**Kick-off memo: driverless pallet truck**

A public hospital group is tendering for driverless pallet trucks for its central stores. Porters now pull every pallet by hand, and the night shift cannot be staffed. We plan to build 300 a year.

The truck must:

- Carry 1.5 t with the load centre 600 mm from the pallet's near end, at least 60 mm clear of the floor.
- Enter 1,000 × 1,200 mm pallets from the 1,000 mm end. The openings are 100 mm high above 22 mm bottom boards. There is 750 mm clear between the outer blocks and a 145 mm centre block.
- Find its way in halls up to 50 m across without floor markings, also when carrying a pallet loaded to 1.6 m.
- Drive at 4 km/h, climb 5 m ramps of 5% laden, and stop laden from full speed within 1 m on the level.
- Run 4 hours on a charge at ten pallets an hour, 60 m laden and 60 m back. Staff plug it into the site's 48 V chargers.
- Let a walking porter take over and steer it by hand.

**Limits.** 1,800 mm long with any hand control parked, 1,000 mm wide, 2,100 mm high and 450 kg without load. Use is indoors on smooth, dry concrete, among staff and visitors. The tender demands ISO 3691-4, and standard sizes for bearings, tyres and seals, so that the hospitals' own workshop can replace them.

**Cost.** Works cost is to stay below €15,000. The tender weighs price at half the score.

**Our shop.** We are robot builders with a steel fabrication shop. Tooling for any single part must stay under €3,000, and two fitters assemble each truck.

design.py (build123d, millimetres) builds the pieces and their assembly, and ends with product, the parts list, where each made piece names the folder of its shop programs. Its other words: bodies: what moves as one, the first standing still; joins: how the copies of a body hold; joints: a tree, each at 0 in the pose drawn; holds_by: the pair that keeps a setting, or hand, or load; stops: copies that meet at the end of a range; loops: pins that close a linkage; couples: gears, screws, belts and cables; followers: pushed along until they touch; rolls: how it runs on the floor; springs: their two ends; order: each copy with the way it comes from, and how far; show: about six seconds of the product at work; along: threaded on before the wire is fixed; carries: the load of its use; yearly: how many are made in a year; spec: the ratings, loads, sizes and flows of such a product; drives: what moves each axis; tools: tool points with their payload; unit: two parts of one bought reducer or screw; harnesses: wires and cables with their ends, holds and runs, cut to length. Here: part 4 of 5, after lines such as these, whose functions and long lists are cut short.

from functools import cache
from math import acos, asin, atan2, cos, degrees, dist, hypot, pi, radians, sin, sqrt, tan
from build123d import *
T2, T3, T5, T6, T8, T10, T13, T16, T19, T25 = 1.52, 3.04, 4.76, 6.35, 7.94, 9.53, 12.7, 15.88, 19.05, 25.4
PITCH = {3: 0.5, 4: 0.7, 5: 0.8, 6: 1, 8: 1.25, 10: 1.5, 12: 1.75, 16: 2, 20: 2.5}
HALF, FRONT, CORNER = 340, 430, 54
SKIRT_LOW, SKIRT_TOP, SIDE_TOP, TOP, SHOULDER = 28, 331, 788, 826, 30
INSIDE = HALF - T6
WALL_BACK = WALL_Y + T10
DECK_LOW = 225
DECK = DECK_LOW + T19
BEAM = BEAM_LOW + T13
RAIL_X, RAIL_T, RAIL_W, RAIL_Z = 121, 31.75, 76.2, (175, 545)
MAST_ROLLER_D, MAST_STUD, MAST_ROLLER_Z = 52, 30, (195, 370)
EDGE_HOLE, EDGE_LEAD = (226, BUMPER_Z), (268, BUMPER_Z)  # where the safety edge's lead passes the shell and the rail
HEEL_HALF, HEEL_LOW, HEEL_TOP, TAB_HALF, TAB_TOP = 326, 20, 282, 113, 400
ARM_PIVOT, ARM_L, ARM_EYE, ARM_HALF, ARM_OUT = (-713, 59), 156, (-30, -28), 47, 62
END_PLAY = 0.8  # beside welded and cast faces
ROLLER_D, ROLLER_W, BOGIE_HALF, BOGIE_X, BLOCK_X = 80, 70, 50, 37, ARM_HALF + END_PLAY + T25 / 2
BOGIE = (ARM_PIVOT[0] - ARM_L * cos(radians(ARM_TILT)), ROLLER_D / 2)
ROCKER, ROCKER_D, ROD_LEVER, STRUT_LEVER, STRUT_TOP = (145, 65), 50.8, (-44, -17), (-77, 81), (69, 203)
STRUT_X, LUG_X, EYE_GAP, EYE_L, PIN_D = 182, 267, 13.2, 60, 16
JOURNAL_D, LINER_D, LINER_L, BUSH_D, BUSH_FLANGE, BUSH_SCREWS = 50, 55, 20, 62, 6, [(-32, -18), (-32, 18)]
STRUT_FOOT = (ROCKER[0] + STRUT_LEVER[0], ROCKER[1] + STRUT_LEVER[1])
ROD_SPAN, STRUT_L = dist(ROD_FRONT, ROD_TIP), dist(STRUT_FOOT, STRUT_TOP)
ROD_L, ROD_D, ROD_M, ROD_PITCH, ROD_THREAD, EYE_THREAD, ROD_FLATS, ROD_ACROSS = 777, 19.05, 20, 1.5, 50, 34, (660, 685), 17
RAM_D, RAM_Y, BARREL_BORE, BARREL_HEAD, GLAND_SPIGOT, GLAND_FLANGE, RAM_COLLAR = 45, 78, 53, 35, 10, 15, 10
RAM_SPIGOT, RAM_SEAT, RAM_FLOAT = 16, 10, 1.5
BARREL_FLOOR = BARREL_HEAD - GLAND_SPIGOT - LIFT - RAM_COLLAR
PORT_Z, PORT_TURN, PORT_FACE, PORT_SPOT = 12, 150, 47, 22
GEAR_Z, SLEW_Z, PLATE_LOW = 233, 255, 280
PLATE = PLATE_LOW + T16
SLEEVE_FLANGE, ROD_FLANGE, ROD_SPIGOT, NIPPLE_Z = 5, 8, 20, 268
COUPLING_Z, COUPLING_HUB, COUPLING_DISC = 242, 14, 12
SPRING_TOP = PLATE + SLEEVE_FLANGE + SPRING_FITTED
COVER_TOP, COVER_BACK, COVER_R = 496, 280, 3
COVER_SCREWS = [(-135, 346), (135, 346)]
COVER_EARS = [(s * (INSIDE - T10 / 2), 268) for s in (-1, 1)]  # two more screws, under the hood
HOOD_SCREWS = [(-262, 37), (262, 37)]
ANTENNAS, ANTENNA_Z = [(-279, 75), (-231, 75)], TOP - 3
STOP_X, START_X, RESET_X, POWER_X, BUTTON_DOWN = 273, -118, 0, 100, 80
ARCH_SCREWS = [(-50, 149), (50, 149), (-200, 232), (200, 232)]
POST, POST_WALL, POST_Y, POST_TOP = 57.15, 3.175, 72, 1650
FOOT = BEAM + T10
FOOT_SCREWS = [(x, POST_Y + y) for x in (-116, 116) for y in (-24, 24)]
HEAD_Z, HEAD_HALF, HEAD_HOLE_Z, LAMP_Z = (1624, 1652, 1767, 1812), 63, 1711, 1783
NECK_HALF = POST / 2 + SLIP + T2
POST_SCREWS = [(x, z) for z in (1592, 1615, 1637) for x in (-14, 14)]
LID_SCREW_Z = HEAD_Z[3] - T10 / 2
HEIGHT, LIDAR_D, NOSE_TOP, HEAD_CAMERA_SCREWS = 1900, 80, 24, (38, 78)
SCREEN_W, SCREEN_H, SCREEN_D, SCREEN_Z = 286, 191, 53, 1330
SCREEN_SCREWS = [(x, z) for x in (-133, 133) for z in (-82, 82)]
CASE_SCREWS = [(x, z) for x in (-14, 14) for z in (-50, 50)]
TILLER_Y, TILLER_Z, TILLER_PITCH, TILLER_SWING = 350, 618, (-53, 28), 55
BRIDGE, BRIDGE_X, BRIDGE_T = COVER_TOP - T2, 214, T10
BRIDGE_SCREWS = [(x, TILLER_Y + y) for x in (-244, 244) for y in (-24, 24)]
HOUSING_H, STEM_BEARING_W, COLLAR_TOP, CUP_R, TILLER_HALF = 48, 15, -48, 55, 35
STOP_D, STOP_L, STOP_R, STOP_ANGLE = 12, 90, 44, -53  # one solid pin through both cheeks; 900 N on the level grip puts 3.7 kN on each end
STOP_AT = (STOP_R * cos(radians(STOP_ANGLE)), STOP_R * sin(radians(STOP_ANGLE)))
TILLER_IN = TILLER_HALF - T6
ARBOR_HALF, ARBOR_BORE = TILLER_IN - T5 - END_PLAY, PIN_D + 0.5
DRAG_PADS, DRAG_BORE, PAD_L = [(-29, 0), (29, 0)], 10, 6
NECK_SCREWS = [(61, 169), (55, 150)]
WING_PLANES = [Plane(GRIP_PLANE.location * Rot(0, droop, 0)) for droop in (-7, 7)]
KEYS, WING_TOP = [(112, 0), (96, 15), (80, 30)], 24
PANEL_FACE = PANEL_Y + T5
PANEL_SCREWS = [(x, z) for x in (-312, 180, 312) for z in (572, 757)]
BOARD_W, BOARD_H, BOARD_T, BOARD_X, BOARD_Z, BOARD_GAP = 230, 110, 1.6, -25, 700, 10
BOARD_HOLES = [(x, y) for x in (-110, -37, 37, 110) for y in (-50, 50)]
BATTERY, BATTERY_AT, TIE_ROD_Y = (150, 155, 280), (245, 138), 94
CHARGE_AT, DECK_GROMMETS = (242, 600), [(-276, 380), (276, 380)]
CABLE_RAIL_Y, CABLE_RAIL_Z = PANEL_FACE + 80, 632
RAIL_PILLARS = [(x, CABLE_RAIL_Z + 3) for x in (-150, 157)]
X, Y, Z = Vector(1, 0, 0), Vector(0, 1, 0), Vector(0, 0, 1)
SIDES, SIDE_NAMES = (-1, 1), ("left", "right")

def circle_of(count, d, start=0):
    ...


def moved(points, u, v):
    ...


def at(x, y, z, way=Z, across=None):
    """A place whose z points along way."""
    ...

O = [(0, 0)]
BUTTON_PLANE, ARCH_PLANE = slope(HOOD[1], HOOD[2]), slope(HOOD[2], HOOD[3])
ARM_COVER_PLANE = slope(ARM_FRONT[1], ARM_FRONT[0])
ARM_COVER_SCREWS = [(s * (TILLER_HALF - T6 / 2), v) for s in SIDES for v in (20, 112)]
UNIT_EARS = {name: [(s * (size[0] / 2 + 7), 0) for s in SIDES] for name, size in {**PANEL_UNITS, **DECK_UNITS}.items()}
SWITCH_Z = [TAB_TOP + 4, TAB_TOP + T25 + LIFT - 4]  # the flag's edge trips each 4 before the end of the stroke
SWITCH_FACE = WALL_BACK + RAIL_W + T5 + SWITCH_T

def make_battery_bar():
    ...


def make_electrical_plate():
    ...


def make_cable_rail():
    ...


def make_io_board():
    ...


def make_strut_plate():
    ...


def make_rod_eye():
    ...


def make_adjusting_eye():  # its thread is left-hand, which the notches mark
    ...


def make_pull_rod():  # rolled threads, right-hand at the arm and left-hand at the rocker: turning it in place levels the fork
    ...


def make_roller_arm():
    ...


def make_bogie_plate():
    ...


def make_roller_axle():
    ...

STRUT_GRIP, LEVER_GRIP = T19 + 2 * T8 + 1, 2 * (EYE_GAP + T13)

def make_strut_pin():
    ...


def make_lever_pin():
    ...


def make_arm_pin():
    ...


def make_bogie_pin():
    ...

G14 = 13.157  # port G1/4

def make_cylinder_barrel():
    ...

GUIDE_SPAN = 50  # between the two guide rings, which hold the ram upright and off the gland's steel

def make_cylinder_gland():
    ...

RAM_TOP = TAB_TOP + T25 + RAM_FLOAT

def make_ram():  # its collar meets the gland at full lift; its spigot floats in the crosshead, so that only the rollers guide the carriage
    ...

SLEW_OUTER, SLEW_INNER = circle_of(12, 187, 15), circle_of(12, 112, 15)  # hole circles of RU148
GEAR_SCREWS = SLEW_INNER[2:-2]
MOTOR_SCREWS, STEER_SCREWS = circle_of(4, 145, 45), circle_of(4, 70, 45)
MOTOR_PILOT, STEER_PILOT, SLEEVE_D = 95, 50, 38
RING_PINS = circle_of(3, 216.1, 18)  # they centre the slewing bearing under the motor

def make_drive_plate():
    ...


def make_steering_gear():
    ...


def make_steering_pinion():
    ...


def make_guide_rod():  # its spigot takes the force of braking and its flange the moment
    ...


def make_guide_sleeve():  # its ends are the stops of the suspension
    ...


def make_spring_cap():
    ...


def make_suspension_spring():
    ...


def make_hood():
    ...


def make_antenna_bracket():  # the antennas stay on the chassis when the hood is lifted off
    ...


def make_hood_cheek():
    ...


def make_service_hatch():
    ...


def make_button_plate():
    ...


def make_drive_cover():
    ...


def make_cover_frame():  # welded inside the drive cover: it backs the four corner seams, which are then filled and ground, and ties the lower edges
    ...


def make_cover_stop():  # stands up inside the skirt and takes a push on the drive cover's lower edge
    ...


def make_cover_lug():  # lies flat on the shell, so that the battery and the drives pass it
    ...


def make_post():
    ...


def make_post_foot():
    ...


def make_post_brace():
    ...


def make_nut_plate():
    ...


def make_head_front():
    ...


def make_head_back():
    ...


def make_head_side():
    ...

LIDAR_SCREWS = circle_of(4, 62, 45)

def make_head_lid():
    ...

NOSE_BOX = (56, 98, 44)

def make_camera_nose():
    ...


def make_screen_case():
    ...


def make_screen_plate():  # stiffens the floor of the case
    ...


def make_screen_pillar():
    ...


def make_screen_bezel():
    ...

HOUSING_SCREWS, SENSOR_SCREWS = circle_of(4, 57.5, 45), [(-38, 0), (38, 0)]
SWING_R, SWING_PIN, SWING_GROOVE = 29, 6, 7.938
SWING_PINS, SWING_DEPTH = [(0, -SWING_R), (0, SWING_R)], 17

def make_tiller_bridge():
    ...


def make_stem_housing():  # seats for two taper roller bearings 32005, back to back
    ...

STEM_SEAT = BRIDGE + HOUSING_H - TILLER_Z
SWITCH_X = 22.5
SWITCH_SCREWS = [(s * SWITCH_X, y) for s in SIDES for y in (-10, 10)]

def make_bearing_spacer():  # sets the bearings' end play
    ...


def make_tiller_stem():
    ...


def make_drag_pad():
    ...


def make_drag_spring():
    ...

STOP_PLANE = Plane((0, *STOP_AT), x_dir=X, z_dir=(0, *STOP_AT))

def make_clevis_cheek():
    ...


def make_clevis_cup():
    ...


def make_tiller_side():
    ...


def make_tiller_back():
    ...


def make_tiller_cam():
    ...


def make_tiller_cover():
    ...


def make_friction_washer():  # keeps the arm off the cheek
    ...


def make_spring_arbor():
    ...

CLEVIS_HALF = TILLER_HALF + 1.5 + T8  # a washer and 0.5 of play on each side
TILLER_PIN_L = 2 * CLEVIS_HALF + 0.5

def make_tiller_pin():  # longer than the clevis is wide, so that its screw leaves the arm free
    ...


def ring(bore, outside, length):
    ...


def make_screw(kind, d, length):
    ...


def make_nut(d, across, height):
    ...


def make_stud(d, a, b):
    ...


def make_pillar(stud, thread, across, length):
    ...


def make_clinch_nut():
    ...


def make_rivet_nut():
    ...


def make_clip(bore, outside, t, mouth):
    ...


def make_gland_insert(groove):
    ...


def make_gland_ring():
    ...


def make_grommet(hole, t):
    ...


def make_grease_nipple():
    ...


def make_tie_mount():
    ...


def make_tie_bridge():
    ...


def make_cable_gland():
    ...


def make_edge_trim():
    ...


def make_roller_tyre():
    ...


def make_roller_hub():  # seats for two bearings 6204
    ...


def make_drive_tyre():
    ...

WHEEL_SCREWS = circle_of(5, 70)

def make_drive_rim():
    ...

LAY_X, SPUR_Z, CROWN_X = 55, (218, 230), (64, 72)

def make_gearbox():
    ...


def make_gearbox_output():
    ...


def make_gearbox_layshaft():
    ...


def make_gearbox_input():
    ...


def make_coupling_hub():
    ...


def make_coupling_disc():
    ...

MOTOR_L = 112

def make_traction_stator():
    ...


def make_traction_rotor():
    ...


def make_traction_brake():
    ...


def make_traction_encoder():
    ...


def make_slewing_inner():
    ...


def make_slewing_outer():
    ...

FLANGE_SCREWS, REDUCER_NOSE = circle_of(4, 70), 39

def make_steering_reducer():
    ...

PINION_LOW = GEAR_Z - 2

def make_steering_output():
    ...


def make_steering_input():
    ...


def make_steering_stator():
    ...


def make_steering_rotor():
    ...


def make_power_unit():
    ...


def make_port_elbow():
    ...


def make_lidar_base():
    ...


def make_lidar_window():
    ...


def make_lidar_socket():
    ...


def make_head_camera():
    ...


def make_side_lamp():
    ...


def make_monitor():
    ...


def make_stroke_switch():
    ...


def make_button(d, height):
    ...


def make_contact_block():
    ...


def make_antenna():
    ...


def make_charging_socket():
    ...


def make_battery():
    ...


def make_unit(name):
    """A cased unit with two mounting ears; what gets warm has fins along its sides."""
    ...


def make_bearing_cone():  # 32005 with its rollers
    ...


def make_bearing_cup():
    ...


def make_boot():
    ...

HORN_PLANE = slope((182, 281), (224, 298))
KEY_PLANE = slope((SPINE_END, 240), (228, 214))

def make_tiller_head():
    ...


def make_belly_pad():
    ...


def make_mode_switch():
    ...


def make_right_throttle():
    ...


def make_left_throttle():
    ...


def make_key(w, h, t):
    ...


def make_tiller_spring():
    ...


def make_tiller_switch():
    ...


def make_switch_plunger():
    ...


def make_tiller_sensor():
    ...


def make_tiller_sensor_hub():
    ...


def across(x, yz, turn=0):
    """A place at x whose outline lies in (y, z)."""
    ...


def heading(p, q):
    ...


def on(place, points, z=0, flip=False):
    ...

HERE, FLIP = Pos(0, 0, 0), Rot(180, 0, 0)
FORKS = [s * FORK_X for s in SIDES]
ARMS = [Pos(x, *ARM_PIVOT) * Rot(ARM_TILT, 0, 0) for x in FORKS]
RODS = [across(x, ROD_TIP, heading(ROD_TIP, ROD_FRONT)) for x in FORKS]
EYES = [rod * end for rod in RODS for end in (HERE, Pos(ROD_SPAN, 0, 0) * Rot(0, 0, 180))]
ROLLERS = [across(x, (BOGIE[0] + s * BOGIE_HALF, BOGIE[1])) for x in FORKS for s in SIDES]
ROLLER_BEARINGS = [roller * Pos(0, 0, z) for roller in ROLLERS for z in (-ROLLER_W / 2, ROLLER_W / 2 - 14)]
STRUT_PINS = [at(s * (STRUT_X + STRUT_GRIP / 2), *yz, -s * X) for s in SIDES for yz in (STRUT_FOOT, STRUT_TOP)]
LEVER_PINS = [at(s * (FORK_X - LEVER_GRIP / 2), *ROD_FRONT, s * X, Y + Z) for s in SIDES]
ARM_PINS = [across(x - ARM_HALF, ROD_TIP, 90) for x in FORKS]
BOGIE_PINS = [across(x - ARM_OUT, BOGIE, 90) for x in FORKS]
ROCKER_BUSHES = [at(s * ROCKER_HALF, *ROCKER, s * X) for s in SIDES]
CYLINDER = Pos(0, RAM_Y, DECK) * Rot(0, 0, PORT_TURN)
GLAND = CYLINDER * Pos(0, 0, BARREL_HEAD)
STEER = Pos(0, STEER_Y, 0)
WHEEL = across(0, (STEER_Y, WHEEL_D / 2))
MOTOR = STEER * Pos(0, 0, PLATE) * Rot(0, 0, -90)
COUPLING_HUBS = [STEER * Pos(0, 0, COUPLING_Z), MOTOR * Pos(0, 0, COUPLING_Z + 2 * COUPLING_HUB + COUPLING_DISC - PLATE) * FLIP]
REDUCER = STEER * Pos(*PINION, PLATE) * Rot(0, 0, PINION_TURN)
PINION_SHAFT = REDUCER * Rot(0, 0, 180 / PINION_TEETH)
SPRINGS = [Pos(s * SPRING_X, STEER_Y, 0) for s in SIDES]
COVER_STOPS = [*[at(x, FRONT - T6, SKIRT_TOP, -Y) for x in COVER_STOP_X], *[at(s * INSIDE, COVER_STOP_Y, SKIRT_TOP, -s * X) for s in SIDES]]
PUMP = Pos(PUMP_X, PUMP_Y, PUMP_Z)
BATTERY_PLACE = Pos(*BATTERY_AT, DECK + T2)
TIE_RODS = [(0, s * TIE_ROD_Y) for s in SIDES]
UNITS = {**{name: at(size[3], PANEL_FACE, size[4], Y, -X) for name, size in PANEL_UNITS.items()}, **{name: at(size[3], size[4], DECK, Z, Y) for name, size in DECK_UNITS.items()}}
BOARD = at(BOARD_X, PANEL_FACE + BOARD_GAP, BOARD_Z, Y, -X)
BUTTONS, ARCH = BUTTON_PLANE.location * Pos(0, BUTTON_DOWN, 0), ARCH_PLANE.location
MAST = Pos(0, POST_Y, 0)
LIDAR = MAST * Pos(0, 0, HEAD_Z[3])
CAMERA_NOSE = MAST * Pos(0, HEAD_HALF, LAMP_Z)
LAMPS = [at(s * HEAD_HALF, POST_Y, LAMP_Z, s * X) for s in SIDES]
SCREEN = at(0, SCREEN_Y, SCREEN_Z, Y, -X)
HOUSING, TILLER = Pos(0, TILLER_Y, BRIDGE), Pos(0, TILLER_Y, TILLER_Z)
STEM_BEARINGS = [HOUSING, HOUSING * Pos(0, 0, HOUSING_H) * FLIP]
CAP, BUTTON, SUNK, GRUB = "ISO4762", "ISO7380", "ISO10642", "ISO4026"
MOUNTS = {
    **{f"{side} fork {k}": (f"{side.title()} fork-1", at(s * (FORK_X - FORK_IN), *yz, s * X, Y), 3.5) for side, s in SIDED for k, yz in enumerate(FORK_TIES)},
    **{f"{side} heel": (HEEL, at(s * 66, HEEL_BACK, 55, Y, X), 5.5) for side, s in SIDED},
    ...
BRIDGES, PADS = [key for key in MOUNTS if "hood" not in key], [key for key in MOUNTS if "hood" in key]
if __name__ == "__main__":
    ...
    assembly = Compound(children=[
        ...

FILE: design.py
        *[p * Pos(0, 0, -T25) * ring(JOURNAL_D, LINER_D, LINER_L) for p in ROCKER_BUSHES],  # Rocker liner
        *[q * make_screw(BUTTON, 5, 16) for p in ROCKER_BUSHES for q in on(p, BUSH_SCREWS, BUSH_FLANGE)],  # Rocker bush screw
        *[across(s * STRUT_X + k * (STRUT_GRIP - T8) / 2, STRUT_FOOT, heading(STRUT_FOOT, STRUT_TOP)) * make_strut_plate() for s in SIDES for k in SIDES],  # Strut plate
        *[p * make_strut_pin() for p in STRUT_PINS],  # Strut pin
        *[p * Pos(0, 0, STRUT_GRIP + END_PLAY + 0.02) * make_clip(12, 23, 1.3, 14) for p in STRUT_PINS],  # Strut clip
        *[p * make_lever_pin() for p in LEVER_PINS],  # Lever pin
        *[p * Pos(0, 0, LEVER_GRIP + END_PLAY + 0.02) * make_clip(12, 23, 1.3, 14) for p in LEVER_PINS],  # Lever clip
        *[p * Pos((ROD_SPAN - ROD_L) / 2, 0, 0) * make_pull_rod() for p in RODS],  # Pull rod
        *[p * make_rod_eye() for p in EYES[::2]],  # Rod eye
        *[p * make_adjusting_eye() for p in EYES[1::2]],  # Adjusting eye
        *[p * Pos(0, 0, -12.5) * ring(16, 18, 25) for p in EYES],  # Eye bush
        *[p * at(EYE_L, 0, 0, X) * make_nut(ROD_M, 30, 10) for p in EYES[::2]],  # Rod nut
        *[p * at(EYE_L, 0, 0, X) * make_nut(ROD_M, 30, 10) for p in EYES[1::2]],  # Adjusting nut
        *[p * make_roller_arm() for p in ARMS],  # Roller arm
        *[at(x + s * (ARM_HALF - 30), *ARM_PIVOT, s * X) * ring(22, 25, 30) for x in FORKS for s in SIDES],  # Arm bush
        *[p * make_arm_pin() for p in ARM_PINS],  # Arm pin
        *[p * Pos(0, 0, 2 * ARM_HALF + END_PLAY + 0.02) * make_clip(12, 23, 1.3, 14) for p in ARM_PINS],  # Arm clip
        *[p * make_bogie_pin() for p in BOGIE_PINS],  # Bogie pin
        *[p * Pos(0, 0, 2 * ARM_OUT + END_PLAY + 0.02) * make_clip(12, 23, 1.3, 14) for p in BOGIE_PINS],  # Bogie clip
        *[Pos(x + s * (BOGIE_X + T8 / 2), *BOGIE) * make_bogie_plate() for x in FORKS for s in SIDES],  # Bogie plate
        *[across(x + s * (BOGIE_X + T8 - 5) - 5, BOGIE) * ring(16, 18, 10) for x in FORKS for s in SIDES],  # Bogie bush
        *[p * make_roller_axle() for p in ROLLERS],  # Roller axle
        *[at(x + s * (BOGIE_X + T8 / 2), BOGIE[0] + k * (BOGIE_HALF + 17.99), BOGIE[1], k * Y) * make_screw(GRUB, 4, 8) for x in FORKS for k in SIDES for s in SIDES],  # Axle set screw
        *[p * Pos(0, 0, z) * ring(20.1, 28, 2) for p in ROLLERS for z in (-BOGIE_X, ROLLER_W / 2)],  # Roller shim
        *[p * make_roller_hub() for p in ROLLERS],  # Roller hub
        *[p * make_roller_tyre() for p in ROLLERS],  # Roller tyre
        *[p * ring(20, 28.6, 14) for p in ROLLER_BEARINGS],  # Roller bearing inner
        *[p * ring(28.8, 47, 14) for p in ROLLER_BEARINGS],  # Roller bearing outer

        CYLINDER * make_cylinder_barrel(),  # Cylinder barrel-1
        GLAND * make_cylinder_gland(),  # Cylinder gland-1
        CYLINDER * Pos(0, 0, BARREL_FLOOR) * make_ram(),  # Ram-1
        Pos(0, RAM_Y, TAB_TOP - RAM_SEAT) * ring(RAM_SPIGOT + 1, 30, RAM_SEAT),  # Ram seat-1
        Pos(0, RAM_Y, RAM_TOP) * ring(9, 28, 3),  # Ram washer-1
        Pos(0, RAM_Y, RAM_TOP + 3) * make_screw(CAP, 8, 20),  # Ram screw-1
        *[GLAND * Pos(0, 0, z) * make_gland_insert("guide") for z in (0, GUIDE_SPAN)],  # Ram guide ring
        GLAND * make_gland_insert("seal"),  # Ram seal-1
        GLAND * make_gland_insert("wiper"),  # Ram wiper-1
        GLAND * Pos(0, 0, -5.6) * make_gland_ring(),  # Gland O-ring-1
        *[p * make_screw(CAP, 8, 65) for p in on(GLAND, circle_of(4, 80, 45), GLAND_FLANGE)],  # Cylinder screw
        CYLINDER * at(PORT_FACE, 0, PORT_Z, X) * ring(13.7, 20.6, 2),  # Port seal-1
        CYLINDER * Pos(PORT_FACE + 2, 0, PORT_Z) * make_port_elbow(),  # Port elbow-1
        PUMP * make_power_unit(),  # Hydraulic power unit-1
        *[PUMP * at(s * 41, 52 + T8, 0, Y) * make_screw(CAP, 8, 20) for s in SIDES],  # Pump screw

        *[p * Pos(0, 0, DECK) * make_guide_rod() for p in SPRINGS],  # Guide rod
        *[p * Pos(0, 0, DECK_LOW - 6) * ring(13, 30, 6) for p in SPRINGS],  # Guide rod washer
        *[p * Pos(0, 0, DECK_LOW - 6) * FLIP * make_screw(CAP, 12, 40) for p in SPRINGS],  # Guide rod screw
        *[p * Pos(0, 0, PLATE) * make_guide_sleeve() for p in SPRINGS],  # Guide sleeve
        *[p * at(0, SLEEVE_D / 2 - 1, NIPPLE_Z, Y) * make_grease_nipple() for p in SPRINGS],  # Grease nipple
        *[p * Pos(0, 0, PLATE + SLEEVE_FLANGE) * make_suspension_spring() for p in SPRINGS],  # Suspension spring
        *[p * Pos(0, 0, SPRING_TOP) * make_spring_cap() for p in SPRINGS],  # Spring cap
        *[p * Pos(0, 0, SPRING_TOP + T8) * make_screw(CAP, 10, 40) for p in SPRINGS],  # Spring screw
        STEER * Pos(0, 0, PLATE_LOW) * make_drive_plate(),  # Drive plate-1
        *[p * ring(3.6, 6, 24) for p in on(STEER, RING_PINS, PLATE, True)],  # Ring pin
        STEER * Pos(0, 0, SLEW_Z) * make_slewing_outer(),  # Slewing bearing outer-1
        STEER * Pos(0, 0, SLEW_Z) * make_slewing_inner(),  # Slewing bearing inner-1
        *[p * make_screw(CAP, 8, 30) for p in on(STEER, SLEW_OUTER, PLATE)],  # Outer ring screw
        *[p * make_screw(CAP, 8, 50) for p in on(STEER, GEAR_SCREWS, SLEW_Z + 15)],  # Inner ring screw
        STEER * Pos(0, 0, GEAR_Z) * make_steering_gear(),  # Steering gear-1
        STEER * make_gearbox(),  # Gearbox-1
        STEER * make_gearbox_input(),  # Gearbox input-1
        *[p * make_coupling_hub() for p in COUPLING_HUBS],  # Coupling hub
        *[p * at(0, 17.5, COUPLING_HUB / 2, Y) * make_screw(GRUB, 4, 8) for p in COUPLING_HUBS],  # Coupling set screw
        COUPLING_HUBS[0] * Pos(0, 0, COUPLING_HUB) * make_coupling_disc(),  # Coupling disc-1
        STEER * Pos(LAY_X, 0, 0) * make_gearbox_layshaft(),  # Gearbox layshaft-1
        WHEEL * make_gearbox_output(),  # Gearbox output-1
        WHEEL * make_drive_rim(),  # Drive rim-1
        WHEEL * make_drive_tyre(),  # Drive tyre-1
        *[p * make_screw(CAP, 10, 25) for p in on(WHEEL, WHEEL_SCREWS, -2, True)],  # Wheel screw
        MOTOR * make_traction_stator(),  # Traction stator-1
        MOTOR * make_traction_rotor(),  # Traction rotor-1
        MOTOR * Pos(0, 0, MOTOR_L) * make_traction_brake(),  # Traction brake-1
        MOTOR * Pos(0, 0, MOTOR_L + 32) * make_traction_encoder(),  # Traction encoder-1
        *[p * make_screw(CAP, 8, 25) for p in on(MOTOR, MOTOR_SCREWS, 12)],  # Motor screw
        REDUCER * make_steering_reducer(),  # Steering reducer-1
        PINION_SHAFT * make_steering_output(),  # Steering output-1
        REDUCER * make_steering_input(),  # Steering input-1
        REDUCER * Pos(0, 0, 78) * make_steering_stator(),  # Steering stator-1
        REDUCER * Pos(0, 0, 78) * make_steering_rotor(),  # Steering rotor-1
        *[p * make_screw(CAP, 5, 20) for p in on(REDUCER, STEER_SCREWS, 8)],  # Reducer screw
        *[p * make_screw(CAP, 4, 14) for p in on(REDUCER, FLANGE_SCREWS, 84)],  # Steering motor screw
        PINION_SHAFT * Pos(0, 0, PINION_LOW - PLATE) * make_steering_pinion(),  # Steering pinion-1
        PINION_SHAFT * Pos(0, 0, PINION_LOW - PLATE - 3) * ring(5.3, 20, 3),  # Pinion washer-1
        PINION_SHAFT * Pos(0, 0, PINION_LOW - PLATE - 3) * FLIP * make_screw(BUTTON, 5, 12),  # Pinion screw-1

        BATTERY_PLACE * make_battery(),  # Battery-1
        BATTERY_PLACE * Pos(0, 0, BATTERY[2]) * make_battery_bar(),  # Battery bar-1
        *[p * make_stud(8, -315, 0) for p in on(BATTERY_PLACE, TIE_RODS, BATTERY[2] + 18)],  # Battery tie rod
        *[p * make_nut(8, 13, 6.8) for p in on(BATTERY_PLACE, TIE_RODS, BATTERY[2] + T6)],  # Battery nut
        HERE * make_electrical_plate(),  # Electrical plate-1
        *[at(x, PANEL_FACE, z, Y) * make_screw(BUTTON, 6, 16) for x, z in PANEL_SCREWS],  # Electrical plate screw
        UNITS["Computer"] * make_unit("Computer"),  # Computer-1
        UNITS["Converter"] * make_unit("Converter"),  # Converter-1
        UNITS["Sounder"] * make_unit("Sounder"),  # Sounder-1
        UNITS["Safety relay"] * make_unit("Safety relay"),  # Safety relay-1
        UNITS["Fuse box"] * make_unit("Fuse box"),  # Fuse box-1
        UNITS["Contactor"] * make_unit("Contactor"),  # Contactor-1
        UNITS["Traction drive"] * make_unit("Traction drive"),  # Traction drive-1
        UNITS["Steering drive"] * make_unit("Steering drive"),  # Steering drive-1
        *[p * make_screw(BUTTON, 4, 8) for name in UNITS for p in on(UNITS[name], UNIT_EARS[name], 2)],  # Unit screw
        BOARD * make_io_board(),  # IO board-1
        *[p * make_pillar(3, 3, 5.5, BOARD_GAP) for p in on(BOARD, BOARD_HOLES, -BOARD_GAP)],  # Board pillar
        *[p * make_screw(BUTTON, 3, 6) for p in on(BOARD, BOARD_HOLES, BOARD_T)],  # Board screw
        HERE * make_cable_rail(),  # Cable rail-1
        *[at(x, PANEL_FACE, z, Y) * make_pillar(5, 5, 8, CABLE_RAIL_Y - PANEL_FACE) for x, z in RAIL_PILLARS],  # Rail pillar
        *[at(x, CABLE_RAIL_Y + T2, z, Y) * make_screw(BUTTON, 5, 8) for x, z in RAIL_PILLARS],  # Rail screw
        Pos(0, CABLE_RAIL_Y, CABLE_RAIL_Z - 8) * make_edge_trim(),  # Edge trim-1
        *[MOUNTS[key][1] * make_tie_bridge() for key in BRIDGES],  # Tie bridge
        *[MOUNTS[key][1] * make_tie_mount() for key in PADS],  # Tie mount
        *[p * make_grommet(22, T19) for p in on(HERE, DECK_GROMMETS, DECK, True)],  # Deck grommet
        at(INSIDE, *EDGE_HOLE, -X) * make_cable_gland(),  # Edge gland-1
        at(HALF, *CHARGE_AT, X) * make_charging_socket(),  # Charging socket-1
        at(INSIDE, *CHARGE_AT, -X) * make_nut(30, 36, 5),  # Charging socket nut-1
        *[at(-RAIL_X - 12, WALL_BACK + RAIL_W + T5, z, Y) * make_stroke_switch() for z in SWITCH_Z],  # Stroke switch
        *[at(-RAIL_X - 12, SWITCH_FACE, z + dz, Y) * make_screw(BUTTON, 3, 12) for z in SWITCH_Z for dz in (-8, 8)],  # Stroke switch screw

        HERE * make_drive_cover(),  # Drive cover-1
        HERE * make_cover_frame(),  # Cover frame-1
        *[p * make_cover_stop() for p in COVER_STOPS],  # Cover stop
        *[Pos(*ear, BRIDGE) * make_cover_lug() for ear in COVER_EARS],  # Cover lug
        *[Pos(x, y, COVER_TOP) * make_screw(BUTTON, 4, 8) for x, y in COVER_SCREWS + COVER_EARS],  # Drive cover screw
        HERE * make_hood(),  # Hood-1
        *[Pos(s * (HALF - T2 / 2), 0, 0) * make_hood_cheek() for s in SIDES],  # Hood cheek
        *[Pos(x, y, BEAM) * make_pillar(6, 5, 10, TOP - T2 - BEAM) for x, y in HOOD_SCREWS],  # Hood pillar
        *[Pos(x, y, TOP) * make_screw(BUTTON, 5, 8) for x, y in HOOD_SCREWS],  # Hood screw
        ARCH * make_service_hatch(),  # Service hatch-1
        *[p * make_clinch_nut() for p in on(ARCH, ARCH_SCREWS, -T2, True)],  # Hatch nut
        *[p * make_screw(BUTTON, 4, 6) for p in on(ARCH, ARCH_SCREWS, T2)],  # Service hatch screw
        BUTTON_PLANE.location * make_button_plate(),  # Button plate-1
        *[BUTTONS * Pos(s * STOP_X, 0, 0) * make_button(50, 27) for s in SIDES],  # Emergency stop button
        BUTTONS * Pos(START_X, 0, T2) * make_button(48, 25),  # Start button-1
        BUTTONS * Pos(RESET_X, 0, T2) * make_button(48, 25),  # Pause button-1
        BUTTONS * Pos(POWER_X, 0, T2) * make_button(28, 15),  # Power button-1
        *[BUTTONS * Pos(s * STOP_X, 0, -T2) * make_contact_block() for s in SIDES],  # Stop contact block
        *[BUTTONS * Pos(x, 0, -T2) * make_contact_block() for x in (START_X, RESET_X, POWER_X)],  # Button contact block
        HERE * make_antenna_bracket(),  # Antenna bracket-1
        *[Pos(x, y, ANTENNA_Z) * make_antenna() for x, y in ANTENNAS],  # Antenna
        *[Pos(x, y, ANTENNA_Z - T2 - 2) * make_nut(6, 9, 2) for x, y in ANTENNAS],  # Antenna nut

        MAST * make_post(),  # Post-1
        MAST * make_post_foot(),  # Post foot-1
        *[MAST * Rot(0, 0, a) * make_post_brace() for a in (180, 0)],  # Post brace
        *[Pos(x, y, FOOT) * make_screw(CAP, 8, 20) for x, y in FOOT_SCREWS],  # Foot screw
        *[MAST * Rot(0, 0, a) * make_nut_plate() for a in (180, 0)],  # Nut plate
        *[MAST * at(x, s * POST / 2, z, s * Y) * make_screw(BUTTON, 4, 10) for s in SIDES for x, z in POST_SCREWS[:4]],  # Nut plate screw
        *[MAST * at(x, s * NECK_HALF, z, s * Y) * make_screw(BUTTON, 4, 10) for s in SIDES for x, z in POST_SCREWS[4:]],  # Head screw
        MAST * make_head_front(),  # Head front-1
        MAST * Rot(0, 0, 180) * make_head_back(),  # Head back-1
        *[MAST * Rot(0, 0, a) * make_head_side() for a in (90, -90)],  # Head side
        MAST * make_head_lid(),  # Head lid-1
        *[MAST * Rot(0, 0, a) * at(0, HEAD_HALF, LID_SCREW_Z, Y) * make_screw(BUTTON, 4, 8) for a in (90, -90, 180)],  # Lid screw
        LIDAR * make_lidar_base(),  # Lidar-1
        LIDAR * Pos(0, 0, 46) * make_lidar_window(),  # Lidar window-1
        MAST * Pos(0, 0, HEIGHT - 2) * make_stud(LIDAR_D, 0, 2),  # Lidar cap-1
        *[LIDAR * at(x, -46, 18, -Y) * make_lidar_socket() for x in (-22, 0, 22)],  # Lidar socket
        *[p * make_screw(CAP, 5, 16) for p in on(LIDAR, LIDAR_SCREWS, -T10, True)],  # Lidar screw
        CAMERA_NOSE * Pos(0, NOSE_BOX[1] / 2, NOSE_TOP) * FLIP * make_camera_nose(),  # Camera nose-1
        *[CAMERA_NOSE * at(s * 20, T2, 0, Y) * make_clinch_nut() for s in SIDES],  # Nose nut
        *[CAMERA_NOSE * at(s * 20, -T2, 0, -Y) * make_screw(BUTTON, 4, 8) for s in SIDES],  # Nose screw
        CAMERA_NOSE * at(0, -T2, 0, Y) * make_grommet(20, 2 * T2),  # Nose grommet-1
        CAMERA_NOSE * Pos(0, sum(HEAD_CAMERA_SCREWS) / 2, NOSE_TOP - T2) * make_head_camera(),  # Head camera-1
        *[CAMERA_NOSE * Pos(0, y, NOSE_TOP) * make_screw(BUTTON, 4, 8) for y in HEAD_CAMERA_SCREWS],  # Head camera screw
        *[p * make_side_lamp() for p in LAMPS],  # Side lamp
        *[p * Pos(0, 0, -T2 - 4) * make_nut(12, 17, 4) for p in LAMPS],  # Lamp nut
        SCREEN * make_screen_case(),  # Screen case-1
        *[p * make_screen_pillar() for p in on(SCREEN, SCREEN_SCREWS, T2)],  # Screen pillar
        SCREEN * Pos(0, 0, T2) * make_screen_plate(),  # Screen plate-1
        *[p * make_rivet_nut() for p in on(SCREEN, CASE_SCREWS)],  # Case nut
        *[p * make_screw(BUTTON, 5, 16) for p in on(SCREEN, CASE_SCREWS, T2 + T5)],  # Case screw
        SCREEN * Pos(0, 0, T2) * FLIP * make_grommet(24, T2 + POST_WALL),  # Screen grommet-1
        SCREEN * Pos(0, 0, SCREEN_D) * make_monitor(),  # Monitor-1
        SCREEN * Pos(0, 0, SCREEN_D) * make_screen_bezel(),  # Screen bezel-1
        *[p * make_screw(BUTTON, 4, 12) for p in on(SCREEN, SCREEN_SCREWS, SCREEN_D + T3)],  # Bezel screw

        HERE * make_tiller_bridge(),  # Tiller bridge-1
        *[Pos(x, y, DECK + BRIDGE_T) * make_screw(CAP, 8, 25) for x, y in BRIDGE_SCREWS],  # Bridge screw
        HOUSING * make_stem_housing(),  # Stem housing-1
        *[p * make_screw(CAP, 5, 20) for p in on(HOUSING, HOUSING_SCREWS, -BRIDGE_T, True)],  # Housing screw
        *[p * ring(3.6, SWING_PIN, 24) for p in on(HOUSING, SWING_PINS, HOUSING_H - SWING_DEPTH)],  # Swing stop pin
        *[p * make_bearing_cup() for p in STEM_BEARINGS],  # Stem bearing outer
        *[p * make_bearing_cone() for p in STEM_BEARINGS],  # Stem bearing inner
        HOUSING * Pos(0, 0, STEM_BEARING_W) * make_bearing_spacer(),  # Bearing spacer-1
        HOUSING * Pos(0, 0, -1.35) * make_clip(23.9, 30, 1.2, 3),  # Stem circlip-1
        HOUSING * Pos(0, 0, -BRIDGE_T) * make_tiller_sensor(),  # Tiller encoder-1
        HOUSING * Pos(0, 0, -BRIDGE_T) * make_tiller_sensor_hub(),  # Tiller encoder hub-1
        HOUSING * at(0, 16.49, -BRIDGE_T - 21, Y) * make_screw(GRUB, 3, 4),  # Hub set screw-1
        *[p * make_screw(BUTTON, 4, 8) for p in on(HOUSING, SENSOR_SCREWS, -BRIDGE_T - 2, True)],  # Tiller encoder screw
        HOUSING * Pos(0, 0, T2) * make_boot(),  # Boot-1
        TILLER * make_tiller_stem(),  # Tiller stem-1
        *[p * make_drag_pad() for p in on(TILLER, DRAG_PADS, STEM_SEAT)],  # Drag pad
        *[p * make_drag_spring() for p in on(TILLER, DRAG_PADS, STEM_SEAT + PAD_L)],  # Drag spring
        *[TILLER * Pos(s * (CLEVIS_HALF - T8 / 2), 0, 0) * make_clevis_cheek() for s in SIDES],  # Clevis cheek
        TILLER * make_clevis_cup(),  # Clevis cup-1
        *[TILLER * Pos(s * SWITCH_X, 0, COLLAR_TOP + 4) * make_tiller_switch() for s in SIDES],  # Tiller switch
        *[TILLER * Pos(s * SWITCH_X, 0, COLLAR_TOP + 4) * make_switch_plunger() for s in SIDES],  # Switch plunger
        *[p * make_screw(BUTTON, 3, 25) for p in on(TILLER, SWITCH_SCREWS, COLLAR_TOP + 18)],  # Tiller switch screw
        TILLER * make_tiller_spring(),  # Tiller spring-1
        TILLER * at(-ARBOR_HALF, 0, 0, X) * make_spring_arbor(),  # Spring arbor-1
        *[TILLER * at(s * (CLEVIS_HALF - T8), 0, 0, -s * X) * make_friction_washer() for s in SIDES],  # Friction washer
        TILLER * at(CLEVIS_HALF, 0, 0, -X) * make_tiller_pin(),  # Tiller pin-1
        TILLER * at(CLEVIS_HALF - TILLER_PIN_L, 0, 0, -X) * ring(9, 28, 3),  # Tiller pin washer-1
        TILLER * at(CLEVIS_HALF - TILLER_PIN_L - 3, 0, 0, -X) * make_screw(BUTTON, 8, 16),  # Tiller pin screw-1
        TILLER * across(0, STOP_AT) * make_stud(STOP_D + 0.012, -STOP_L / 2, STOP_L / 2),  # Pitch stop pin-1
        *[TILLER * STOP_PLANE.location * Pos(s * (CLEVIS_HALF - T8 / 2), 0, STOP_D / 2 + 5) * make_screw(GRUB, 4, 5) for s in SIDES],  # Stop set screw
        *[TILLER * Pos(s * (TILLER_HALF - T6 / 2), 0, 0) * make_tiller_side() for s in SIDES],  # Tiller side
        *[TILLER * Pos(s * (TILLER_IN - T5 / 2), 0, 0) * Rot(-pitch, 0, 0) * make_tiller_cam() for s, pitch in zip(SIDES, TILLER_PITCH[::-1])],  # Tiller cam
        TILLER * make_tiller_back(),  # Tiller back-1
        TILLER * ARM_COVER_PLANE.location * make_tiller_cover(),  # Tiller cover-1
        *[p * make_screw(BUTTON, 3, 6) for p in on(TILLER * ARM_COVER_PLANE.location, ARM_COVER_SCREWS, T2)],  # Tiller cover screw
        TILLER * make_tiller_head(),  # Tiller head-1
        *[TILLER * at(s * TILLER_HALF, *yz, s * X) * make_screw(BUTTON, 5, 16) for s in SIDES for yz in NECK_SCREWS],  # Neck screw
        TILLER * make_belly_pad(),  # Belly pad-1
        TILLER * KEY_PLANE.location * Pos(0, 23, -2) * make_mode_switch(),  # Mode switch-1
        TILLER * make_left_throttle(),  # Left throttle-1
        TILLER * make_right_throttle(),  # Right throttle-1
        TILLER * HORN_PLANE.location * Pos(0, 22.5, -4) * make_key(57, 44, 7),  # Horn key-1
        *[TILLER * wing.location * Pos(s * u, v, WING_TOP) * make_key(32, 13, 3) for s, wing in zip(SIDES, WING_PLANES) for u, v in KEYS],  # Tiller key
    ])


# Parts list: name, count, the body or bodies that share its copies, and what it is
PIECES, COUNT, BODIES = {}, {}, {"chassis": []}


def listed(name, count, bodies, entry):
    PIECES[name], COUNT[name] = entry, count
    bodies = [bodies] if isinstance(bodies, str) else bodies
    for k in range(count):
        BODIES.setdefault(bodies[k * len(bodies) // count], []).append(f"{name}-{k + 1}")


def made(bodies, material, finish, counts):
    for name, count in counts.items():
        listed(name, count, bodies, {"folder": name.lower().replace(" ", "_"), "material": material, "finish": finish})


def bought(name, count, bodies, what, finish=None, grams=None, **more):
    listed(name, count, bodies, {"bought": what, **({"finish": finish} if finish else {}), **({"grams": grams} if grams else {}), **more})


def standard(bodies, parts):
    for name, (count, what) in parts.items():
        bought(name, count, bodies, what, "blackened steel" if "screw" in name else None)


def tapped(d, axis, centres, a, b, pitch=None, male=False):
    spot = lambda c, h: {"x": [h, *c], "y": [c[0], h, c[1]], "z": [*c, h]}[axis]
    return [{"male": male, "d": d, "pitch": pitch or PITCH[d], "from": spot(c, a), "to": spot(c, b)} for c in centres]


def sided(name):
    return [f"left {name}", f"right {name}"]


def numbered(name):
    return [f"{name} {k}" for k in (1, 2, 3, 4)]


S235, S355, DC01, CRMO = "mild steel S235", "structural steel S355", "steel DC01", "alloy steel 42CrMo4"
DARK, SILVER, BLACK, YELLOW, RED = "#343436 paint", "#cfd0d2 paint", "#2a2a2c plastic", "#f2bd1d plastic", "#d92b38 plastic"

made("chassis", S355, DARK, {"Deck": 1, "Back wall": 1, "Deck rib": 1, "Top beam": 1, "Strut lug": 2})
made("chassis", "wear steel 450 HB", DARK, {"Guide rail": 2})
made("chassis", S235, DARK, {"Shell": 1, "Switch strip": 1, "Home pad": 1, "Caster pedestal": 2, "Pump bracket": 1, "Panel boss": 6, "Bumper plate": 1, "Bumper rail": 1, "Battery bar": 1,
                             "Lead guard": 1, "Cover stop": 5, "Cover lug": 2, "Post": 1, "Post foot": 1, "Post brace": 2, "Tiller bridge": 1})
made("chassis", S235, "zinc steel", {"Nut plate": 2, "Spring cap": 2})
made("chassis", DC01, DARK, {"Battery tray": 1, "Antenna bracket": 1, "Head front": 1, "Head back": 1, "Head side": 2, "Screen case": 1, "Screen bezel": 1, "Scanner hood": 2, "Camera nose": 1})
made("chassis", S235, DARK, {"Screen pillar": 4, "Screen plate": 1})
made("chassis", DC01, SILVER, {"Drive cover": 1, "Cover frame": 1, "Hood": 1, "Hood cheek": 2, "Service hatch": 1, "Button plate": 1})
made("chassis", "aluminium 5052-H32", "aluminium", {"Electrical plate": 1, "Cable rail": 1})
made("chassis", "aluminium 6061-T6", DARK, {"Head lid": 1})
made("chassis", "aluminium 6061-T6", "aluminium", {"Stem housing": 1})
made("chassis", "steel C45", "blackened steel", {"Cylinder barrel": 1, "Cylinder gland": 1})
made("chassis", CRMO, "blackened steel", {"Guide rod": 2})
made("chassis", "spring steel", "blackened steel", {"Suspension spring": 2})
made("chassis", "FR4", "green", {"IO board": 1})
made("carriage", S355, DARK, {"Heel plate": 1, "Carriage cheek": 2, "Rocker lug": 2, "Pivot block": 4, "Crosshead": 1})
made("carriage", S235, DARK, {"Left fork": 1, "Right fork": 1, "Fork nose": 2, "Nose cheek": 4, "Fork rib": 4, "Tip shoe": 2})
made("carriage", S235, "zinc steel", {"Switch flag": 1})

made("carriage", DC01, DARK, {"Camera bracket": 1, "Sliding hatch": 1})
made("carriage", "aluminium 6063-T6", DARK, {"Left wiring cover": 1, "Right wiring cover": 1})
made("carriage", CRMO, "blackened steel", {"Arm shaft": 2})
made("carriage", "steel C45", "blackened steel", {"Rocker bush": 2})
made("carriage", "steel C45", "chrome", {"Ram": 1})
made("rocker", S355, "blackened steel", {"Rocker shaft": 1, "Strut lever": 2, "Rod lever": 4})
made("rocker", CRMO, "blackened steel", {"Lever pin": 2})
made(sided("strut"), S355, "blackened steel", {"Strut plate": 4})
made(sided("strut"), CRMO, "blackened steel", {"Strut pin": 4})
made(sided("rod"), CRMO, "blackened steel", {"Pull rod": 2})
made(sided("rod"), S355, "blackened steel", {"Rod eye": 2, "Adjusting eye": 2})
made(sided("roller arm"), "cast steel", DARK, {"Roller arm": 2})
made(sided("roller arm"), CRMO, "blackened steel", {"Arm pin": 2, "Bogie pin": 2})
made(sided("bogie"), S355, "blackened steel", {"Bogie plate": 4})
made(sided("bogie"), CRMO, "blackened steel", {"Roller axle": 4})
made("drive plate", S355, "zinc steel", {"Drive plate": 1})
made("drive plate", "phosphor bronze", "bronze", {"Guide sleeve": 2})
made("drive unit", "steel C45", "blackened steel", {"Steering gear": 1})
made("pinion", CRMO, "blackened steel", {"Steering pinion": 1})
made("tiller stem", S355, DARK, {"Tiller stem": 1, "Clevis cheek": 2})
made("tiller stem", "PA12", "#343436 plastic", {"Clevis cup": 1})
made("tiller stem", "acetal (POM)", BLACK, {"Friction washer": 2, "Drag pad": 2, "Spring arbor": 1})
made("tiller stem", "spring steel", "blackened steel", {"Drag spring": 2})
made("tiller stem", "aluminium 6061-T6", "aluminium", {"Bearing spacer": 1})
made("tiller stem", CRMO, "blackened steel", {"Tiller pin": 1})
made("tiller", S235, DARK, {"Tiller side": 2, "Tiller cam": 2, "Tiller back": 1})
made("tiller", DC01, DARK, {"Tiller cover": 1})

PIECES["Deck"]["threads"] = tapped(8, "z", moved(TIE_RODS, *BATTERY_AT), DECK, DECK_LOW)
PIECES["Shell"]["threads"] = tapped(12, "x", [EDGE_HOLE], INSIDE, HALF, 1.5)
PIECES["Rod eye"]["threads"] = PIECES["Adjusting eye"]["threads"] = tapped(ROD_M, "x", O, EYE_L, EYE_L - EYE_THREAD, ROD_PITCH)
PIECES["Pull rod"]["threads"] = tapped(ROD_M, "x", O, ROD_THREAD, 0, ROD_PITCH, True) + tapped(ROD_M, "x", O, ROD_L - ROD_THREAD, ROD_L, ROD_PITCH, True)

standard("chassis", {
    "Caster screw": (8, "ISO7380 M8x16"), "Scanner hood nut": (4, "CLINCH M4"), "Scanner hood screw": (4, "ISO7380 M4x12"), "Corner scanner screw": (4, "ISO7380 M4x10"),
    "Cylinder screw": (4, "ISO4762 M8x65"), "Pump screw": (2, "ISO4762 M8x20"), "Spring screw": (2, "ISO4762 M10x40"), "Battery tie rod": (2, "ROD M8x315"), "Battery nut": (2, "ISO4032 M8"),
    "Electrical plate screw": (6, "ISO7380 M6x16"), "Unit screw": (16, "ISO7380 M4x8"), "Board screw": (8, "ISO7380 M3x6"), "Stroke switch screw": (4, "ISO7380 M3x12"), "Drive cover screw": (4, "ISO7380 M4x8"),
    "Hood screw": (2, "ISO7380 M5x8"), "Hatch nut": (4, "CLINCH M4"), "Service hatch screw": (4, "ISO7380 M4x6"), "Foot screw": (4, "ISO4762 M8x20"), "Nut plate screw": (8, "ISO7380 M4x10"),
    "Head screw": (4, "ISO7380 M4x10"), "Lid screw": (3, "ISO7380 M4x8"), "Lidar screw": (4, "ISO4762 M5x16"), "Nose nut": (2, "CLINCH M4"), "Nose screw": (2, "ISO7380 M4x8"),
    "Head camera screw": (2, "ISO7380 M4x8"), "Case screw": (4, "ISO7380 M5x16"), "Bezel screw": (4, "ISO7380 M4x12"), "Bridge screw": (4, "ISO4762 M8x25"), "Housing screw": (4, "ISO4762 M5x20"),
    "Home switch screw": (2, "ISO7380 M3x12"), "Guide rod screw": (2, "ISO4762 M12x40"), "Tiller encoder screw": (2, "ISO7380 M4x8"), "Rail screw": (2, "ISO7380 M5x8")})
standard("carriage", {
    "Shaft set screw": (4, "ISO4026 M6x8"), "Shoe screw": (8, "ISO10642 M5x12"), "Tip sensor screw": (4, "ISO7380 M4x12"), "Wiring cover screw": (4, "ISO10642 M4x12"), "Pallet switch screw": (4, "ISO10642 M3x12"),
    "Camera screw": (4, "ISO7380 M4x6"), "Crosshead screw": (4, "ISO4762 M10x45"), "Ram screw": (1, "ISO4762 M8x20"), "Sliding hatch screw": (2, "ISO7380 M4x8"), "Rocker bush screw": (4, "ISO7380 M5x16"), "Mast roller nut": (4, "ISO4035 M20"),
    "Flag screw": (2, "ISO7380 M5x10"), "Loop clamp screw": (1, "ISO7380 M5x10")})
standard("rocker", {"Lever clip": (2, "DIN6799 12")})
standard(sided("strut"), {"Strut clip": (4, "DIN6799 12")})
standard(sided("roller arm"), {"Arm clip": (2, "DIN6799 12"), "Bogie clip": (2, "DIN6799 12")})
standard(sided("bogie"), {"Axle set screw": (8, "ISO4026 M4x8"), "Roller bearing inner": (8, "BEARING 6204")})
standard(numbered("load roller"), {"Roller bearing outer": (8, "BEARING 6204")})
standard("drive plate", {"Outer ring screw": (12, "ISO4762 M8x30"), "Motor screw": (4, "ISO4762 M8x25"), "Reducer screw": (4, "ISO4762 M5x20"), "Steering motor screw": (4, "ISO4762 M4x14")})
standard("drive unit", {"Inner ring screw": (8, "ISO4762 M8x50")})
standard("traction rotor", {"Coupling set screw": (2, "ISO4026 M4x8")})
standard("drive wheel", {"Wheel screw": (5, "ISO4762 M10x25")})
standard("pinion", {"Pinion screw": (1, "ISO7380 M5x12")})
standard("tiller stem", {"Hub set screw": (1, "ISO4026 M3x4"), "Stop set screw": (2, "ISO4026 M4x5"), "Tiller switch screw": (4, "ISO7380 M3x25"), "Tiller pin screw": (1, "ISO7380 M8x16")})
standard("tiller", {"Tiller cover screw": (4, "ISO7380 M3x6"), "Neck screw": (4, "ISO7380 M5x16")})

CASTER = "spring-loaded swivel caster 100 x 38, polyurethane, 400 kg; 420 N preload, 19 N/mm and 12 of travel at the wheel, from a die spring 32 x 76 of 258 N/mm"
bought("Caster plate", 2, "chassis", CASTER, "zinc steel", 550)
bought("Caster fork", 2, sided("caster"), CASTER, "zinc steel", 1100)
bought("Caster spring", 2, sided("caster"), CASTER, "#d8b31c paint", 190, material="spring steel")
bought("Caster arm", 2, sided("caster arm"), CASTER, "zinc steel", 450)
bought("Caster wheel", 2, sided("caster wheel"), CASTER, "#77777a plastic", 800)
LOAD_ROLLER = "pallet truck load roller 80 x 70, polyurethane on a steel hub, 500 kg"
bought("Roller hub", 4, numbered("load roller"), LOAD_ROLLER, "steel", 630)
bought("Roller tyre", 4, numbered("load roller"), LOAD_ROLLER, "#77777a plastic", 200)
bought("Roller shim", 8, sided("bogie"), "support washer DIN 988 20 x 28 x 2", "steel", 5)
MAST_ROLLER = "combined mast roller 52 x 20 with side thrust pad, stud M20, 24 kN"
bought("Mast roller stud", 4, "carriage", MAST_ROLLER, "steel", 170, threads=tapped(20, "z", O, 0, -MAST_STUD, male=True))
bought("Mast roller shim", 4, "carriage", "pack of shim washers 20.2 x 36, 0 to 4 thick in steps of 0.25", "steel", 11)
bought("Mast roller", 4, numbered("mast roller"), MAST_ROLLER, "steel", 260)
for name, count, bodies, size, grams in (("Lug bush", 2, "chassis", "16 x 18 x 15", 6.3), ("Lever bush", 2, "rocker", "16 x 18 x 15", 6.3), ("Eye bush", 4, sided("rod"), "16 x 18 x 25", 11), ("Arm bush", 4, sided("roller arm"), "22 x 25 x 30", 28),
                                         ("Bogie bush", 4, sided("bogie"), "16 x 18 x 10", 4.4), ("Rocker liner", 2, "carriage", "50 x 55 x 20", 68)):
    bought(name, count, bodies, f"wrapped dry-running bush ISO 3547 {size}, bronze lined with PTFE, 140 MPa", "bronze", grams, material="phosphor bronze")
for name, hand in (("Rod nut", "right"), ("Adjusting nut", "left")):
    bought(name, 2, sided("rod"), f"thin nut ISO 8675 M20 x 1.5, {hand}-hand", "zinc steel", 35, threads=tapped(ROD_M, "z", O, 0, 10, ROD_PITCH))
bought("Ram seat", 1, "carriage", "spherical washer with conical seat DIN 6319 C and D, 17 x 30, 73 kN", "blackened steel", 36)
bought("Ram washer", 1, "carriage", "washer DIN 440 9 x 28 x 3", "zinc steel", 13)
bought("Port seal", 1, "chassis", "bonded sealing washer G1/4, 13.7 x 20.6 x 2, steel with an NBR lip", "zinc steel", 3)
bought("Guide rod washer", 2, "chassis", "heavy washer DIN 7349 13 x 30 x 6", "zinc steel", 27)
bought("Grease nipple", 2, "drive plate", "grease nipple DIN 71412 A M6", "zinc steel", 3, threads=tapped(6, "z", O, 0, -5, male=True))
bought("Ram guide ring", 2, "chassis", "slit rod guide ring 45 x 48 x 9.7, bronze-filled PTFE strip", "#8a6a45 plastic", 6, material="PTFE", flexible=True)
bought("Ram seal", 1, "chassis", "polyurethane rod cup seal 45 x 53 x 6.3, 40 MPa", "#2a5db0 plastic", 4, material="TPU")
bought("Ram wiper", 1, "chassis", "rod wiper 45 x 51 x 4", "black rubber", 2, material="rubber NBR")
bought("Gland O-ring", 1, "chassis", "ORING 49x2", material="rubber NBR")
bought("Port elbow", 1, "chassis", "hydraulic swivel elbow G1/4, 31.5 MPa, with a hose-burst valve that shuts at 6 L/min", "zinc steel", 60, threads=tapped(G14, "x", O, 0, -11, 1.337, True))
bought("Hydraulic power unit", 1, "chassis", "hydraulic power unit 48 V 800 W, 0.75 mL gear pump, relief valve set to 12 MPa and sealed, check and 24 V lowering valve, pressure-compensated lowering throttle 3 L/min, start relay, 1 L tank", "#8d9095 paint", 8500,
       threads=tapped(8, "y", [(-41, 0), (41, 0)], 52, 36))

SLEWING = "sealed crossed roller slewing bearing 90 x 210 x 25, size RU148, outer ring tapped M8"
bought("Slewing bearing outer", 1, "drive plate", SLEWING, "steel", 3100, threads=tapped(8, "z", SLEW_OUTER, 25, 1))
bought("Slewing bearing inner", 1, "drive unit", SLEWING, "steel", 1800)
GEARBOX = "upright spur and bevel drive gearbox 27:1, 250 N m, wheel load 900 kg"
bought("Gearbox", 1, "drive unit", GEARBOX, "#55606a paint", 9500, threads=tapped(8, "z", GEAR_SCREWS, GEAR_Z, GEAR_Z - 15))
bought("Gearbox input", 1, "traction rotor", GEARBOX, "steel", 170)
bought("Gearbox layshaft", 1, "layshaft", GEARBOX, "steel", 720)
bought("Gearbox output", 1, "drive wheel", GEARBOX, "steel", 1850, threads=tapped(10, "z", WHEEL_SCREWS, 10, 25.7))
bought("Coupling hub", 2, "traction rotor", "Oldham coupling hub 38, bore 19 with keyway", "steel", 100, threads=tapped(4, "y", [(0, COUPLING_HUB / 2)], 19, 9.5))
bought("Coupling disc", 1, "traction rotor", "Oldham coupling disc 38, 20 N m, takes 1 of offset", "bronze", 60)
DRIVE_WHEEL = "drive wheel 210 x 70, polyurethane on an iron rim, 900 kg"
bought("Drive rim", 1, "drive wheel", DRIVE_WHEEL, "cast iron", 3500)
bought("Drive tyre", 1, "drive wheel", DRIVE_WHEEL, "#3b3b3d plastic", 1000)
TRACTION = "servo motor 48 V 750 W, 2.4 N m, 3000 rpm, with 8 N m spring brake and safety encoder"
bought("Traction stator", 1, "drive plate", TRACTION, "black paint", 3900)
bought("Traction rotor", 1, "traction rotor", TRACTION, "steel", 2300)
bought("Traction brake", 1, "drive plate", TRACTION, "zinc steel", 1200)
bought("Traction encoder", 1, "drive plate", TRACTION, BLACK, 100)
PLANETARY = "planetary reducer size 60, 40:1, 40 N m, with a long output nose on taper roller bearings, 3 kN radial at the pinion"
bought("Steering reducer", 1, "drive plate", PLANETARY, "aluminium", 1000, threads=tapped(4, "z", FLANGE_SCREWS, 78, 70))
bought("Steering input", 1, "steering rotor", PLANETARY, "steel", 110)
bought("Steering output", 1, "pinion", PLANETARY, "steel", 430, threads=tapped(5, "z", O, PINION_LOW - PLATE + 1, PINION_LOW - PLATE + 17))
STEERING = "servo motor 48 V 200 W, 0.64 N m, 3000 rpm, with multi-turn absolute encoder"
bought("Steering stator", 1, "drive plate", STEERING, "black paint", 850)
bought("Steering rotor", 1, "steering rotor", STEERING, "steel", 350)
bought("Ring pin", 3, "drive plate", "slotted spring pin ISO 8752 6 x 24", "blackened steel", 3.3, material="spring steel")
bought("Pinion washer", 1, "pinion", "shaft end washer 5.3 x 20 x 3", "zinc steel", 7)

bought("Battery", 1, "chassis", "LiFePO4 battery 48 V 23 Ah with protection (BMS), thermistor and CAN", "#1f4f8f paint", 13000)
bought("Computer", 1, "chassis", "fanless x86 industrial computer 24 V 30 W with two Ethernet ports, USB, CAN and Wi-Fi", "aluminium", 1100)
bought("Converter", 1, "chassis", "isolated DC-DC converter 48 V to 24 V 150 W", "aluminium", 300)
bought("Sounder", 1, "chassis", "voice sounder with speaker 24 V 5 W", BLACK, 90)
bought("Safety relay", 1, "chassis", "configurable safety relay with output module, 24 V 4 W, PL d: 20 safe inputs, four test-pulse sources for contacts, eight pulse-tested safe outputs of 2 A", YELLOW, 370)
bought("Fuse box", 1, "chassis", "fuse box 58 V with minus bar: main 50 A, charging 25 A, traction 30 A, pump 30 A, steering 10 A, converter 10 A", BLACK, 450)
bought("Contactor", 1, "chassis", "main contactor 48 V 100 A, coil 24 V 6 W, with mirror contact and a precharge resistor of 220 ohm across its studs", BLACK, 470)
bought("Traction drive", 1, "chassis", "servo drive 48 V 25 A, 75 A peak, CANopen, 24 V logic supply, two-channel safe stop 1 and torque off, safe speed and direction monitor, safe brake output", "aluminium", 900)
bought("Steering drive", 1, "chassis", "servo drive 48 V 8 A, 24 A peak, CANopen, 24 V logic supply, two-channel safe stop 1 and torque off, position window output", "aluminium", 550)
bought("Charging socket", 1, "chassis", "panel charging socket 58 V 25 A, shrouded contacts, with an auxiliary break contact that the plug forces open, M30", BLACK, 60, threads=tapped(30, "z", O, 0, -20, 1.5, True))
bought("Charging socket nut", 1, "chassis", "panel nut M30 x 1.5", BLACK, 5, threads=tapped(30, "z", O, 0, 5, 1.5))
bought("Board pillar", 8, "chassis", "hexagon spacer M3 x 10, male and female", "brass", 2, threads=tapped(3, "z", O, 0, -4.5, male=True) + tapped(3, "z", O, BOARD_GAP, BOARD_GAP - 8))
bought("Hood pillar", 2, "chassis", "hexagon spacer 37 long, M6 male and M5 female", "zinc steel", 25, threads=tapped(6, "z", O, 0, -9, male=True) + tapped(5, "z", O, TOP - T2 - BEAM, TOP - T2 - BEAM - 8))
bought("Rail pillar", 2, "chassis", "hexagon spacer M5 x 80, male and female", "zinc steel", 35, threads=tapped(5, "z", O, 0, -7.5, male=True) + tapped(5, "z", O, 80, 72))
bought("Tie bridge", len(BRIDGES), [body for key in BRIDGES for body in BODIES if MOUNTS[key][0] in BODIES[body]], "weld-on cable tie bridge 18 x 8, plain steel with rounded edges", DARK, 3.5, material=S235)
bought("Tie mount", len(PADS), "chassis", "self-adhesive cable tie mount 19 x 19", BLACK, 0.7)
bought("Loop clamp", 1, "carriage", "rubber-lined steel cable clamp DIN 3016, 10 x 12", "zinc steel", 7)
bought("Edge trim", 1, "chassis", "self-gripping edge protection clip profile, EPDM on a steel core, for sheet of 1 to 2", "black rubber", 12, material="rubber EPDM")
bought("Deck grommet", 2, "chassis", "long rubber grommet for a hole of 22", "black rubber", 4, material="rubber EPDM")
bought("Edge gland", 1, "chassis", "cable gland M12 x 1.5 with strain relief, for cables of 3 to 6.5", BLACK, 4, material="PA6", threads=tapped(12, "z", O, 0, -6, 1.5, True))
bought("Scanner grommet", 2, "chassis", "rubber grommet for a hole of 16", "black rubber", 2, material="rubber EPDM")
bought("Nose grommet", 1, "chassis", "rubber grommet for a hole of 20", "black rubber", 2, material="rubber EPDM")
bought("Screen grommet", 1, "chassis", "rubber grommet for a hole of 24", "black rubber", 2, material="rubber EPDM")
bought("Case nut", 4, "chassis", "knurled blind rivet nut M5, flat head, for a hole of 7", "zinc steel", 2, threads=tapped(5, "z", O, -4, -10))
bought("Stroke switch", 2, "chassis", "flat inductive proximity switch 24 V, 5 mm, with lead", "#e07b1a plastic", 20)
